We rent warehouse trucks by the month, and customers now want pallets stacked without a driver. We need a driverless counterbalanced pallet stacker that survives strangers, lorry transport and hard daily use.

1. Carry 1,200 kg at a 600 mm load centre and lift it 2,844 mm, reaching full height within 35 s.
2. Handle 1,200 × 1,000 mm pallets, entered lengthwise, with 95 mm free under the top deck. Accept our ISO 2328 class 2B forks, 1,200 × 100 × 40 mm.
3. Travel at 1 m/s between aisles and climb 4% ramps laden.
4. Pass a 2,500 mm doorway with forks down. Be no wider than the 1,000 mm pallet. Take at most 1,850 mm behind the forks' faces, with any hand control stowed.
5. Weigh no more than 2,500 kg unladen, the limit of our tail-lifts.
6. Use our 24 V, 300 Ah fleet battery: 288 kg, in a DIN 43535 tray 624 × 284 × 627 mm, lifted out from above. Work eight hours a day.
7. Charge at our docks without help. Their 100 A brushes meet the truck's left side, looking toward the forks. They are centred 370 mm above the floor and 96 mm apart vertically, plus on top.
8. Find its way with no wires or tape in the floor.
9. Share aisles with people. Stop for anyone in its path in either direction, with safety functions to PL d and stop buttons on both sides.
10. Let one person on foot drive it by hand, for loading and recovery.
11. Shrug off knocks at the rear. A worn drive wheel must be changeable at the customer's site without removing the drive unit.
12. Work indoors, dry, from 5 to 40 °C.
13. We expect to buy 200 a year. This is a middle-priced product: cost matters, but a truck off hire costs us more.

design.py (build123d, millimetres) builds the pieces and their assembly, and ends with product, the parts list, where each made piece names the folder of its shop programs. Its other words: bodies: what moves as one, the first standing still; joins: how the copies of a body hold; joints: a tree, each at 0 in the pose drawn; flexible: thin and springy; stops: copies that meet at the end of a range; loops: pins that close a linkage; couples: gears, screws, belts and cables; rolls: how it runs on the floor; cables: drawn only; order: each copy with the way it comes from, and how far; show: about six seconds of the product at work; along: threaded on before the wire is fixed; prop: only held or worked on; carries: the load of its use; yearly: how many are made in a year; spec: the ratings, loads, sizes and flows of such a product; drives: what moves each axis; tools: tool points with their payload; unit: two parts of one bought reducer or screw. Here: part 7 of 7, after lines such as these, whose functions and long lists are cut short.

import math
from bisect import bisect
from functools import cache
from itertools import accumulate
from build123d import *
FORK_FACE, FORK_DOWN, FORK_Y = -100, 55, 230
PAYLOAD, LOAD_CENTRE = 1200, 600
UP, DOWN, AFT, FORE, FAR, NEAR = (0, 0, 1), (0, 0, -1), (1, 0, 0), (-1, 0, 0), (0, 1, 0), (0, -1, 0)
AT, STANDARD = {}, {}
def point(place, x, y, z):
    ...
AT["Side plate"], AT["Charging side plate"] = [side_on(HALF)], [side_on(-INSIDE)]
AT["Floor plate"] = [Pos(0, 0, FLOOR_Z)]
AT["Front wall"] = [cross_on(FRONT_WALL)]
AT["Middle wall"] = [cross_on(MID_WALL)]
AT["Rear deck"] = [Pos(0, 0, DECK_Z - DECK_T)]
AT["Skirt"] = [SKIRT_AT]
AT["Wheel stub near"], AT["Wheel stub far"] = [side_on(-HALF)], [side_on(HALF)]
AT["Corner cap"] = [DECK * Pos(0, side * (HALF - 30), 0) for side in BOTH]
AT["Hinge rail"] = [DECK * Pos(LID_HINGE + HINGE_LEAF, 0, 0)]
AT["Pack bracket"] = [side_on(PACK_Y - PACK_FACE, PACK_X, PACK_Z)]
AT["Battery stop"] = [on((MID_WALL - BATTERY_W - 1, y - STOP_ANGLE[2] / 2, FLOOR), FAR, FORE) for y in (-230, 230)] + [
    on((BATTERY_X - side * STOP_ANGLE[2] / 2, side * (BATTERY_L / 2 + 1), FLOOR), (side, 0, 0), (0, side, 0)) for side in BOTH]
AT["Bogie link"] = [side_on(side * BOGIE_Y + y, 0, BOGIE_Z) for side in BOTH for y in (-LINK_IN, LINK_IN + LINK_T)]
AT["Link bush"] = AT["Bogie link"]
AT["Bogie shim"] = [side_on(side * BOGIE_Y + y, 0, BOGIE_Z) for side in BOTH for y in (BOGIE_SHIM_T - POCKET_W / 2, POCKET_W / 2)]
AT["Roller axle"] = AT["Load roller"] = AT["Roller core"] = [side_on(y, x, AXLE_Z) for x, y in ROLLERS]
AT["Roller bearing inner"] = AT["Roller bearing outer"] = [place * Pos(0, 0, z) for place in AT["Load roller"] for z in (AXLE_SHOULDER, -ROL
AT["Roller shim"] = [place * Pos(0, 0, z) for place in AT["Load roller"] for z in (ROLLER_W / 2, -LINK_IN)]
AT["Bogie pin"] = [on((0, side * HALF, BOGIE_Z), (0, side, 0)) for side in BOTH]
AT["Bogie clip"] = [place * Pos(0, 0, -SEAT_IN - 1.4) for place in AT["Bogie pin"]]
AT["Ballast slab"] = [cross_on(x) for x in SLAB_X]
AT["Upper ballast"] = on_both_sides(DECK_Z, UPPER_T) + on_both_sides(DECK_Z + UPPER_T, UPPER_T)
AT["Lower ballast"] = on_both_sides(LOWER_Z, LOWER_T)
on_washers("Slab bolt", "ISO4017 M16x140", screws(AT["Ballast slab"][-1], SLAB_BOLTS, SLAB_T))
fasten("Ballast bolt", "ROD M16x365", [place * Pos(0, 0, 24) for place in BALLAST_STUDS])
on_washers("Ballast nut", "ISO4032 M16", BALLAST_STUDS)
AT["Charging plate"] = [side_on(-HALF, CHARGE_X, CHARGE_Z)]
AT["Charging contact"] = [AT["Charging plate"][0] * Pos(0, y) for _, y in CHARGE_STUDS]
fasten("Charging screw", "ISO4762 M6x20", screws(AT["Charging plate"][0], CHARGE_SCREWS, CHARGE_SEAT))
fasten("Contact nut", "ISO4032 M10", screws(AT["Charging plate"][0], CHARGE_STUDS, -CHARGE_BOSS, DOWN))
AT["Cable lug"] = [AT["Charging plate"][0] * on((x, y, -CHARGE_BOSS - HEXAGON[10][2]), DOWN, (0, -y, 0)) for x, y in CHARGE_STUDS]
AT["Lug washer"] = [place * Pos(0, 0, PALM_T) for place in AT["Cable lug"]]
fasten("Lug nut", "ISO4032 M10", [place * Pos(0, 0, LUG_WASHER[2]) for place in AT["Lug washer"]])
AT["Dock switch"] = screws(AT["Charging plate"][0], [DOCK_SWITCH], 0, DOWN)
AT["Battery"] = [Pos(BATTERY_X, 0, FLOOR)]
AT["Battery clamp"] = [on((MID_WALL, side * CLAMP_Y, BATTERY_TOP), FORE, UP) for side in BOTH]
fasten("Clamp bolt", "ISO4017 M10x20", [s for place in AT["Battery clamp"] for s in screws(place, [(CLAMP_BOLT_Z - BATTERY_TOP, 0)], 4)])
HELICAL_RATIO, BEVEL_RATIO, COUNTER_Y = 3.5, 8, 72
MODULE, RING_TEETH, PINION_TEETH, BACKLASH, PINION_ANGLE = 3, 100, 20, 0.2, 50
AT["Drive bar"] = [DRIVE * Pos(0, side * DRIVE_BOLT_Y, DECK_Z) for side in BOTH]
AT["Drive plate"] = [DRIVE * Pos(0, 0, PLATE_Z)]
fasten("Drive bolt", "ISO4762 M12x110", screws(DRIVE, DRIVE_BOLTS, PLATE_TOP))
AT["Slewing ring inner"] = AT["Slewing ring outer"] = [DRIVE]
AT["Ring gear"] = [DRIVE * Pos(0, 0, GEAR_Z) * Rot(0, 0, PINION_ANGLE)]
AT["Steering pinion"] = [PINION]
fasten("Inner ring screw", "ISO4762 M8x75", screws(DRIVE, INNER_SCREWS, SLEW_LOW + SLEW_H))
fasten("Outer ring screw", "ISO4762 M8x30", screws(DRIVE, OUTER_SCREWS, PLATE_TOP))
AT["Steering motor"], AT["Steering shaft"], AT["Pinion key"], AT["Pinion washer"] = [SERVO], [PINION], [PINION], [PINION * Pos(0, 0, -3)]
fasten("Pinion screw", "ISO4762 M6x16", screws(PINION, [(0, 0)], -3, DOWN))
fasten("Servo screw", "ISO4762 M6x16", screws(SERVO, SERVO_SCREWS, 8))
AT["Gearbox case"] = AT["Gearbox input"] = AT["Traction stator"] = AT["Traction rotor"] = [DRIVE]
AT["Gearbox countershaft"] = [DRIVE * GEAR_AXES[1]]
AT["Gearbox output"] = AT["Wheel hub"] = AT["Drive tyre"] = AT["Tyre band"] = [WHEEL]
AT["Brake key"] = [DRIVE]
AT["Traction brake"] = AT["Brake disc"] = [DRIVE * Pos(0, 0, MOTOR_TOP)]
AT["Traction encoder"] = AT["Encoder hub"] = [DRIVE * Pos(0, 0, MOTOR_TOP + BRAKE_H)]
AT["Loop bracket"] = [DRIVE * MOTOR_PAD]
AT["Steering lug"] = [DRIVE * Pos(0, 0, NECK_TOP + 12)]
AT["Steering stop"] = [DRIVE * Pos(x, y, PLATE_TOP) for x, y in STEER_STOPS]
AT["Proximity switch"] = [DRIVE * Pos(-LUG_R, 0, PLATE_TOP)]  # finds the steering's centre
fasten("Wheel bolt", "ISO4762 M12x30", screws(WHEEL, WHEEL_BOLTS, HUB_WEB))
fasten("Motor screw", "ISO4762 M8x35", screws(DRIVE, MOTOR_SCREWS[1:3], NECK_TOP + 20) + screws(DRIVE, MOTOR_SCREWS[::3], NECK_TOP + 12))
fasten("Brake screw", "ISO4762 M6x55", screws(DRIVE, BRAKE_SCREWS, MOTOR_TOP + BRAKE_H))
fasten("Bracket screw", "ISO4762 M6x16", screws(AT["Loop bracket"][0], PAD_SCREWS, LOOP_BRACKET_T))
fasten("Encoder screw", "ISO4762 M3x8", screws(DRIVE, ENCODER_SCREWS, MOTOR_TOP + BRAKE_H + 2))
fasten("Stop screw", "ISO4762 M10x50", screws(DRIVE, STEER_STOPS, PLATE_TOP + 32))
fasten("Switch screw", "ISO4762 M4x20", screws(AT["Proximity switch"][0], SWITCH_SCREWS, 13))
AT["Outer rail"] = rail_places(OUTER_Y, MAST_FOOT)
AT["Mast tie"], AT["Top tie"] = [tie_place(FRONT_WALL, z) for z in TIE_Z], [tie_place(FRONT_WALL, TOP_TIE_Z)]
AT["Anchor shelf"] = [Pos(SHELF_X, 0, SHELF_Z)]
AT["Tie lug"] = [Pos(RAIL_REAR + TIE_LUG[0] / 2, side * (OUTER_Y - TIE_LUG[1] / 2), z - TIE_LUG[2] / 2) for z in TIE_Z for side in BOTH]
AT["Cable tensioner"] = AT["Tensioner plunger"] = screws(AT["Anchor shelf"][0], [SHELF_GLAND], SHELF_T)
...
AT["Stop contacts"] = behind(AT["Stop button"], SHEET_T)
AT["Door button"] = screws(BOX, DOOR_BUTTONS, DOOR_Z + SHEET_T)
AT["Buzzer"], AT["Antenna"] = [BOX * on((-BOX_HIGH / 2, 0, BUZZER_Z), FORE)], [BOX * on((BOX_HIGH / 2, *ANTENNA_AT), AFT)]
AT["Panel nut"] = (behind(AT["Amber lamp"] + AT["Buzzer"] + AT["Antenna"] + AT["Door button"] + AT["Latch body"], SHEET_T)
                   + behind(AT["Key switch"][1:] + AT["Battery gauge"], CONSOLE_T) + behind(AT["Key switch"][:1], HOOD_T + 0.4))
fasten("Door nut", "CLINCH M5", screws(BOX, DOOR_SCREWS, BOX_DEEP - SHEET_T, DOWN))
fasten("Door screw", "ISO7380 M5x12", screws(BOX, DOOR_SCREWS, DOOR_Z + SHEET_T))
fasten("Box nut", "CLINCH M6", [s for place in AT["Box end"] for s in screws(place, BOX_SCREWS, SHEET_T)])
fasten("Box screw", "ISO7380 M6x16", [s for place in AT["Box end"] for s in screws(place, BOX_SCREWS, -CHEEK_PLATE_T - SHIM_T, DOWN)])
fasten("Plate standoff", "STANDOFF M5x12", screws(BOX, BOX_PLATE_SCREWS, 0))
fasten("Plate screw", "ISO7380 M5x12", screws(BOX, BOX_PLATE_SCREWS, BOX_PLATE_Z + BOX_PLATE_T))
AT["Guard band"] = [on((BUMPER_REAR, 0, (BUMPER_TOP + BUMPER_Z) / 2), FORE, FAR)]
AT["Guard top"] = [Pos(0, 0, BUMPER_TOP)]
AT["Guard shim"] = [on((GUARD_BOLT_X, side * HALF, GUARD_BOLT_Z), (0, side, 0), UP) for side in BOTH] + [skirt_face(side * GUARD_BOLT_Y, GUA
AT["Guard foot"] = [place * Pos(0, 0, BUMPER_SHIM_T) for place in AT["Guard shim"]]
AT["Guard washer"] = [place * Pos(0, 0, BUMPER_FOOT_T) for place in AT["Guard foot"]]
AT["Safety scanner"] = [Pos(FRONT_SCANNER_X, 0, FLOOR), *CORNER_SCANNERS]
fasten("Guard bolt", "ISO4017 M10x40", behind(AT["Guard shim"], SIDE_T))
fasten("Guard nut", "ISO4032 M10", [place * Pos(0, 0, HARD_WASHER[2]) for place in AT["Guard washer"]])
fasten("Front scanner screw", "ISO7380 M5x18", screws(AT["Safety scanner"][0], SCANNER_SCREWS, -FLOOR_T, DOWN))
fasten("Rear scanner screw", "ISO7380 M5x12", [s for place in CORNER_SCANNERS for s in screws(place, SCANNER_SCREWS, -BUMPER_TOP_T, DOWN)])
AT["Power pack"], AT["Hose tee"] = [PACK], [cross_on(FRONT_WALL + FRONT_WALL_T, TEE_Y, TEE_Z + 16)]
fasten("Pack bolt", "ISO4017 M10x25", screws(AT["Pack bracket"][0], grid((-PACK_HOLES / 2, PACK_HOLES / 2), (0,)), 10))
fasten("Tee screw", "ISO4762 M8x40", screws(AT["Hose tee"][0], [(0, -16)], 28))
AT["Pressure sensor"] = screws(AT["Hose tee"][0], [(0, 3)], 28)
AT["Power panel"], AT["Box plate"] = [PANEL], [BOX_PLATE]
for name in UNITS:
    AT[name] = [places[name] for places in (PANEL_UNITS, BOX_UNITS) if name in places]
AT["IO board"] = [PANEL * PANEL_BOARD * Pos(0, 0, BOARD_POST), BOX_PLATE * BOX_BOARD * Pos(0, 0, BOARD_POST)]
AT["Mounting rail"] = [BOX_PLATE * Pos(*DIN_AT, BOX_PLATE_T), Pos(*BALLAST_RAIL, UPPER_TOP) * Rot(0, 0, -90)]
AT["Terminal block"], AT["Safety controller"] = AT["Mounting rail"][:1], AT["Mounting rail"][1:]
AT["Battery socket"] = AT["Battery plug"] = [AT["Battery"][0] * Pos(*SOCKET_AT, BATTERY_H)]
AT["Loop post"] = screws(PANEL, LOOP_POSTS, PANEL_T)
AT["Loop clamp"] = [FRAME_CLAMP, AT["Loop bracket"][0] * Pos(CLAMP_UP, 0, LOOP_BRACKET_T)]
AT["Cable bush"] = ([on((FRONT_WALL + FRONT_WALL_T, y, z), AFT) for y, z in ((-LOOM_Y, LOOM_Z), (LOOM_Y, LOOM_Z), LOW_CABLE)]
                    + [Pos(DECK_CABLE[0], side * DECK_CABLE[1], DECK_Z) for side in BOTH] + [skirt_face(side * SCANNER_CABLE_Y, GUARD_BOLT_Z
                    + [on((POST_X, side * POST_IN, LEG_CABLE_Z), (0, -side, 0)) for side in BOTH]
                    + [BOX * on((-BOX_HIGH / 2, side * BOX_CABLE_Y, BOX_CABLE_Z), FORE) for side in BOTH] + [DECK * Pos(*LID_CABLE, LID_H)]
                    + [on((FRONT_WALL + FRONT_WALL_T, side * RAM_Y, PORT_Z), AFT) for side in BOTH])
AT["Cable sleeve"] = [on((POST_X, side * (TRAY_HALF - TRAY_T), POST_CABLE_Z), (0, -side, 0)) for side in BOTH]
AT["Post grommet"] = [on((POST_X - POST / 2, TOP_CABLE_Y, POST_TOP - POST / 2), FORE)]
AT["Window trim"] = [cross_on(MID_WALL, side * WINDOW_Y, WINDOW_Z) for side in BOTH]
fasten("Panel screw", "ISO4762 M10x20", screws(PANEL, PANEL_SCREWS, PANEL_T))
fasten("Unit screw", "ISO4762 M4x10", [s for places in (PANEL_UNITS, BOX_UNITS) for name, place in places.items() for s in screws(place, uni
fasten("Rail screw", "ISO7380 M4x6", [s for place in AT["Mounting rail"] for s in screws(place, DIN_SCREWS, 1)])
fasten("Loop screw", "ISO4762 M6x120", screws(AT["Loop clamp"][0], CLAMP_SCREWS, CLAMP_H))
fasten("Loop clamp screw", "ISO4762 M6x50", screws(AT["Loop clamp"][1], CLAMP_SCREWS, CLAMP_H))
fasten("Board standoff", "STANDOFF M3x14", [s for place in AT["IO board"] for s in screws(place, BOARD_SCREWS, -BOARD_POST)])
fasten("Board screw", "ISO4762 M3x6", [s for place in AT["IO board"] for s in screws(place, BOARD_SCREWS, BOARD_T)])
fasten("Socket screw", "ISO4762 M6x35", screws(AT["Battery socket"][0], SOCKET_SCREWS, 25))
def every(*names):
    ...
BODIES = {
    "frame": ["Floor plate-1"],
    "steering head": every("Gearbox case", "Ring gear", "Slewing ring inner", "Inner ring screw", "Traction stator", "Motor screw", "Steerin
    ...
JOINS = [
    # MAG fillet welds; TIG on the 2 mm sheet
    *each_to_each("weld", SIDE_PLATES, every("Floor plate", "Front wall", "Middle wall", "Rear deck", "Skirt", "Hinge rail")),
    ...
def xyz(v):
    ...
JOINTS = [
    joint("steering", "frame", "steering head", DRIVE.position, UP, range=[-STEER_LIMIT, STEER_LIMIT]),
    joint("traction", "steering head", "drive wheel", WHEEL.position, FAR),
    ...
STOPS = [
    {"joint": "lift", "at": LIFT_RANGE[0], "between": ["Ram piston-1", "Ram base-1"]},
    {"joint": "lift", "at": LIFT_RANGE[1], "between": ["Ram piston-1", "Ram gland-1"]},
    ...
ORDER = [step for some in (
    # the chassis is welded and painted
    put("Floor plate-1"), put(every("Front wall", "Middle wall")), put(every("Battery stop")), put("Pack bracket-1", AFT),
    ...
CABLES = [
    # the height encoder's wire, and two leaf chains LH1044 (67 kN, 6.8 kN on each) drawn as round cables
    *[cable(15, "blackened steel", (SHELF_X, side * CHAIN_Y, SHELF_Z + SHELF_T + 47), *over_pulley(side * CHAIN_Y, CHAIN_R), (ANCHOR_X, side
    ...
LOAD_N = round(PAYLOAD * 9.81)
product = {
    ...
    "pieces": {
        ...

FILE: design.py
        "Network switch": {"bought": "Ethernet switch, 8 ports, 24 V 5 W, with 60 W of power over Ethernet", "finish": "#4d5a66 paint", "grams": 300},
        "Computer": {"bought": "fanless vehicle computer 24 V 35 W, CAN and Ethernet", "finish": "aluminium", "grams": 1900},
        "Radio": {"bought": "Wi-Fi client 24 V 5 W", "finish": "#4d5a66 paint", "grams": 280},
        "IO board": {"folder": "io_board", "material": "FR4", "finish": "green"},
        "Mounting rail": {"bought": "mounting rail EN 60715 35 x 7.5 x 200", "finish": "zinc steel", "material": "galvanised steel DX51D"},
        "Safety controller": {"bought": "modular safety controller 24 V 10 W, PL d, with drive monitor, analogue inputs, safe outputs of 2 A and rail clip", "finish": "#e0b800 plastic", "grams": 950},
        "Terminal block": {"bought": "fused terminal block 24 V 10 A, with rail clip", "finish": "#8d9296 plastic", "grams": 180},
        "Battery socket": {"bought": "battery connector 24 V 280 A for 50 mm2, keyed", "finish": "#b01818 plastic", "grams": 220},
        "Battery plug": {"bought": "battery connector 24 V 280 A for 50 mm2, keyed", "finish": "#b01818 plastic", "grams": 220},
        "Cable bush": {"bought": "rubber cable bush 24 x 19", "finish": "black rubber", "material": "rubber EPDM"},
        "Cable sleeve": {"bought": "rubber cable sleeve 24 x 19 x 27", "finish": "black rubber", "material": "rubber EPDM"},
        "Post grommet": {"bought": "rubber grommet 14 x 10 x 3", "finish": "black rubber", "material": "rubber EPDM"},
        "Window trim": {"bought": "self-adhesive edge strip 20 x 2", "finish": "black rubber", "material": "rubber EPDM"},
        **{name: {"bought": kind} for name, kind in STANDARD.items()},
        **{name: {"bought": STANDARD[name], "finish": "brass", "material": "brass C360"} for name in ("Contact nut", "Lug nut")},
    },
    "bodies": BODIES,
    "joins": JOINS,
    "joints": JOINTS,
    "stops": STOPS,
    "loops": [{"between": ["gas spring rod", "tiller"], "at": xyz(SPRING_TOP), "axis": list(FAR)},
              {"between": ["lid strut rod", "lid"], "at": xyz(STRUT_ENDS[1]), "axis": list(FAR)}],
    "couples": [
        {"follows": "countershaft", "drive": "traction", "ratio": -BEVEL_RATIO, "between": ["Gearbox countershaft-1", "Gearbox output-1"], "unit": True},
        {"follows": "traction rotor", "drive": "countershaft", "ratio": -HELICAL_RATIO, "between": ["Gearbox input-1", "Gearbox countershaft-1"], "unit": True},
        {"follows": "steering pinion", "drive": "steering", "ratio": -RING_TEETH / PINION_TEETH, "between": ["Steering pinion-1", "Ring gear-1"]},
        {"follows": "carriage", "drive": "lift", "ratio": 1, "cable": True},
    ],
    "rolls": {"along": list(AFT), "wheels": [["traction", "Drive tyre-1"]] + [[f"load roller {n}", f"Load roller-{n}"] for n in range(1, 5)], "driven_by": "traction"},
    "drives": [
        {"joint": "traction", "by": ["Traction stator-1", "Traction rotor-1"], "rated": 145, "peak": 400, "speed": 540, "brake": True},  # 5.7 N m x 28 x 0.91; 1.2 m/s
        {"joint": "steering", "by": ["Steering motor-1", "Steering shaft-1"], "rated": 215, "peak": 500, "speed": 90},  # 1.27 N m x 40 x 5 x 0.85
        {"joint": "lift", "by": ["Ram tube-1", "Ram piston-1"], "rated": 30800, "peak": 34600, "speed": 50, "brake": True},
    ],
    "tools": [{"on": "Fork-1", "at": xyz(point(FORKS, FORK_FACE - LOAD_CENTRE, 0, 0)), "payload_kg": PAYLOAD}],
    "carries": [{"on": every("Fork"), "newtons": LOAD_N}],
    "cables": CABLES,
    "order": ORDER,
    "show": [
        {"light": True, "seconds": 0.4},
        {"move": {"traction": 270}, "seconds": 1},
        {"move": {"lift": -640}, "seconds": 1.3},
        {"move": {"steering": 70}, "seconds": 0.6},
        {"move": {"steering": 0}, "seconds": 0.6},
        {"move": {"lift": 600}, "seconds": 1.8},
        {"move": {"traction": 0}, "seconds": 1},
        {"move": {"lift": 540}, "seconds": 0.4},
    ],
    "spec": {"grams": 1950000, "volts": 24, "watts": 4200, "run_hours": 8, "loads": [{"in": "Ram tube-1", "bar": 180}],
             "flows": [{"of": "hydraulic oil", "bar": 180, "in": xyz(point(valve, 0, 0, 52)), "out": xyz(point(ram, 0, 0, BASE_H + 20)), "bore": 5} for ram, valve in zip(RAMS, AT["Burst valve"])]},
}
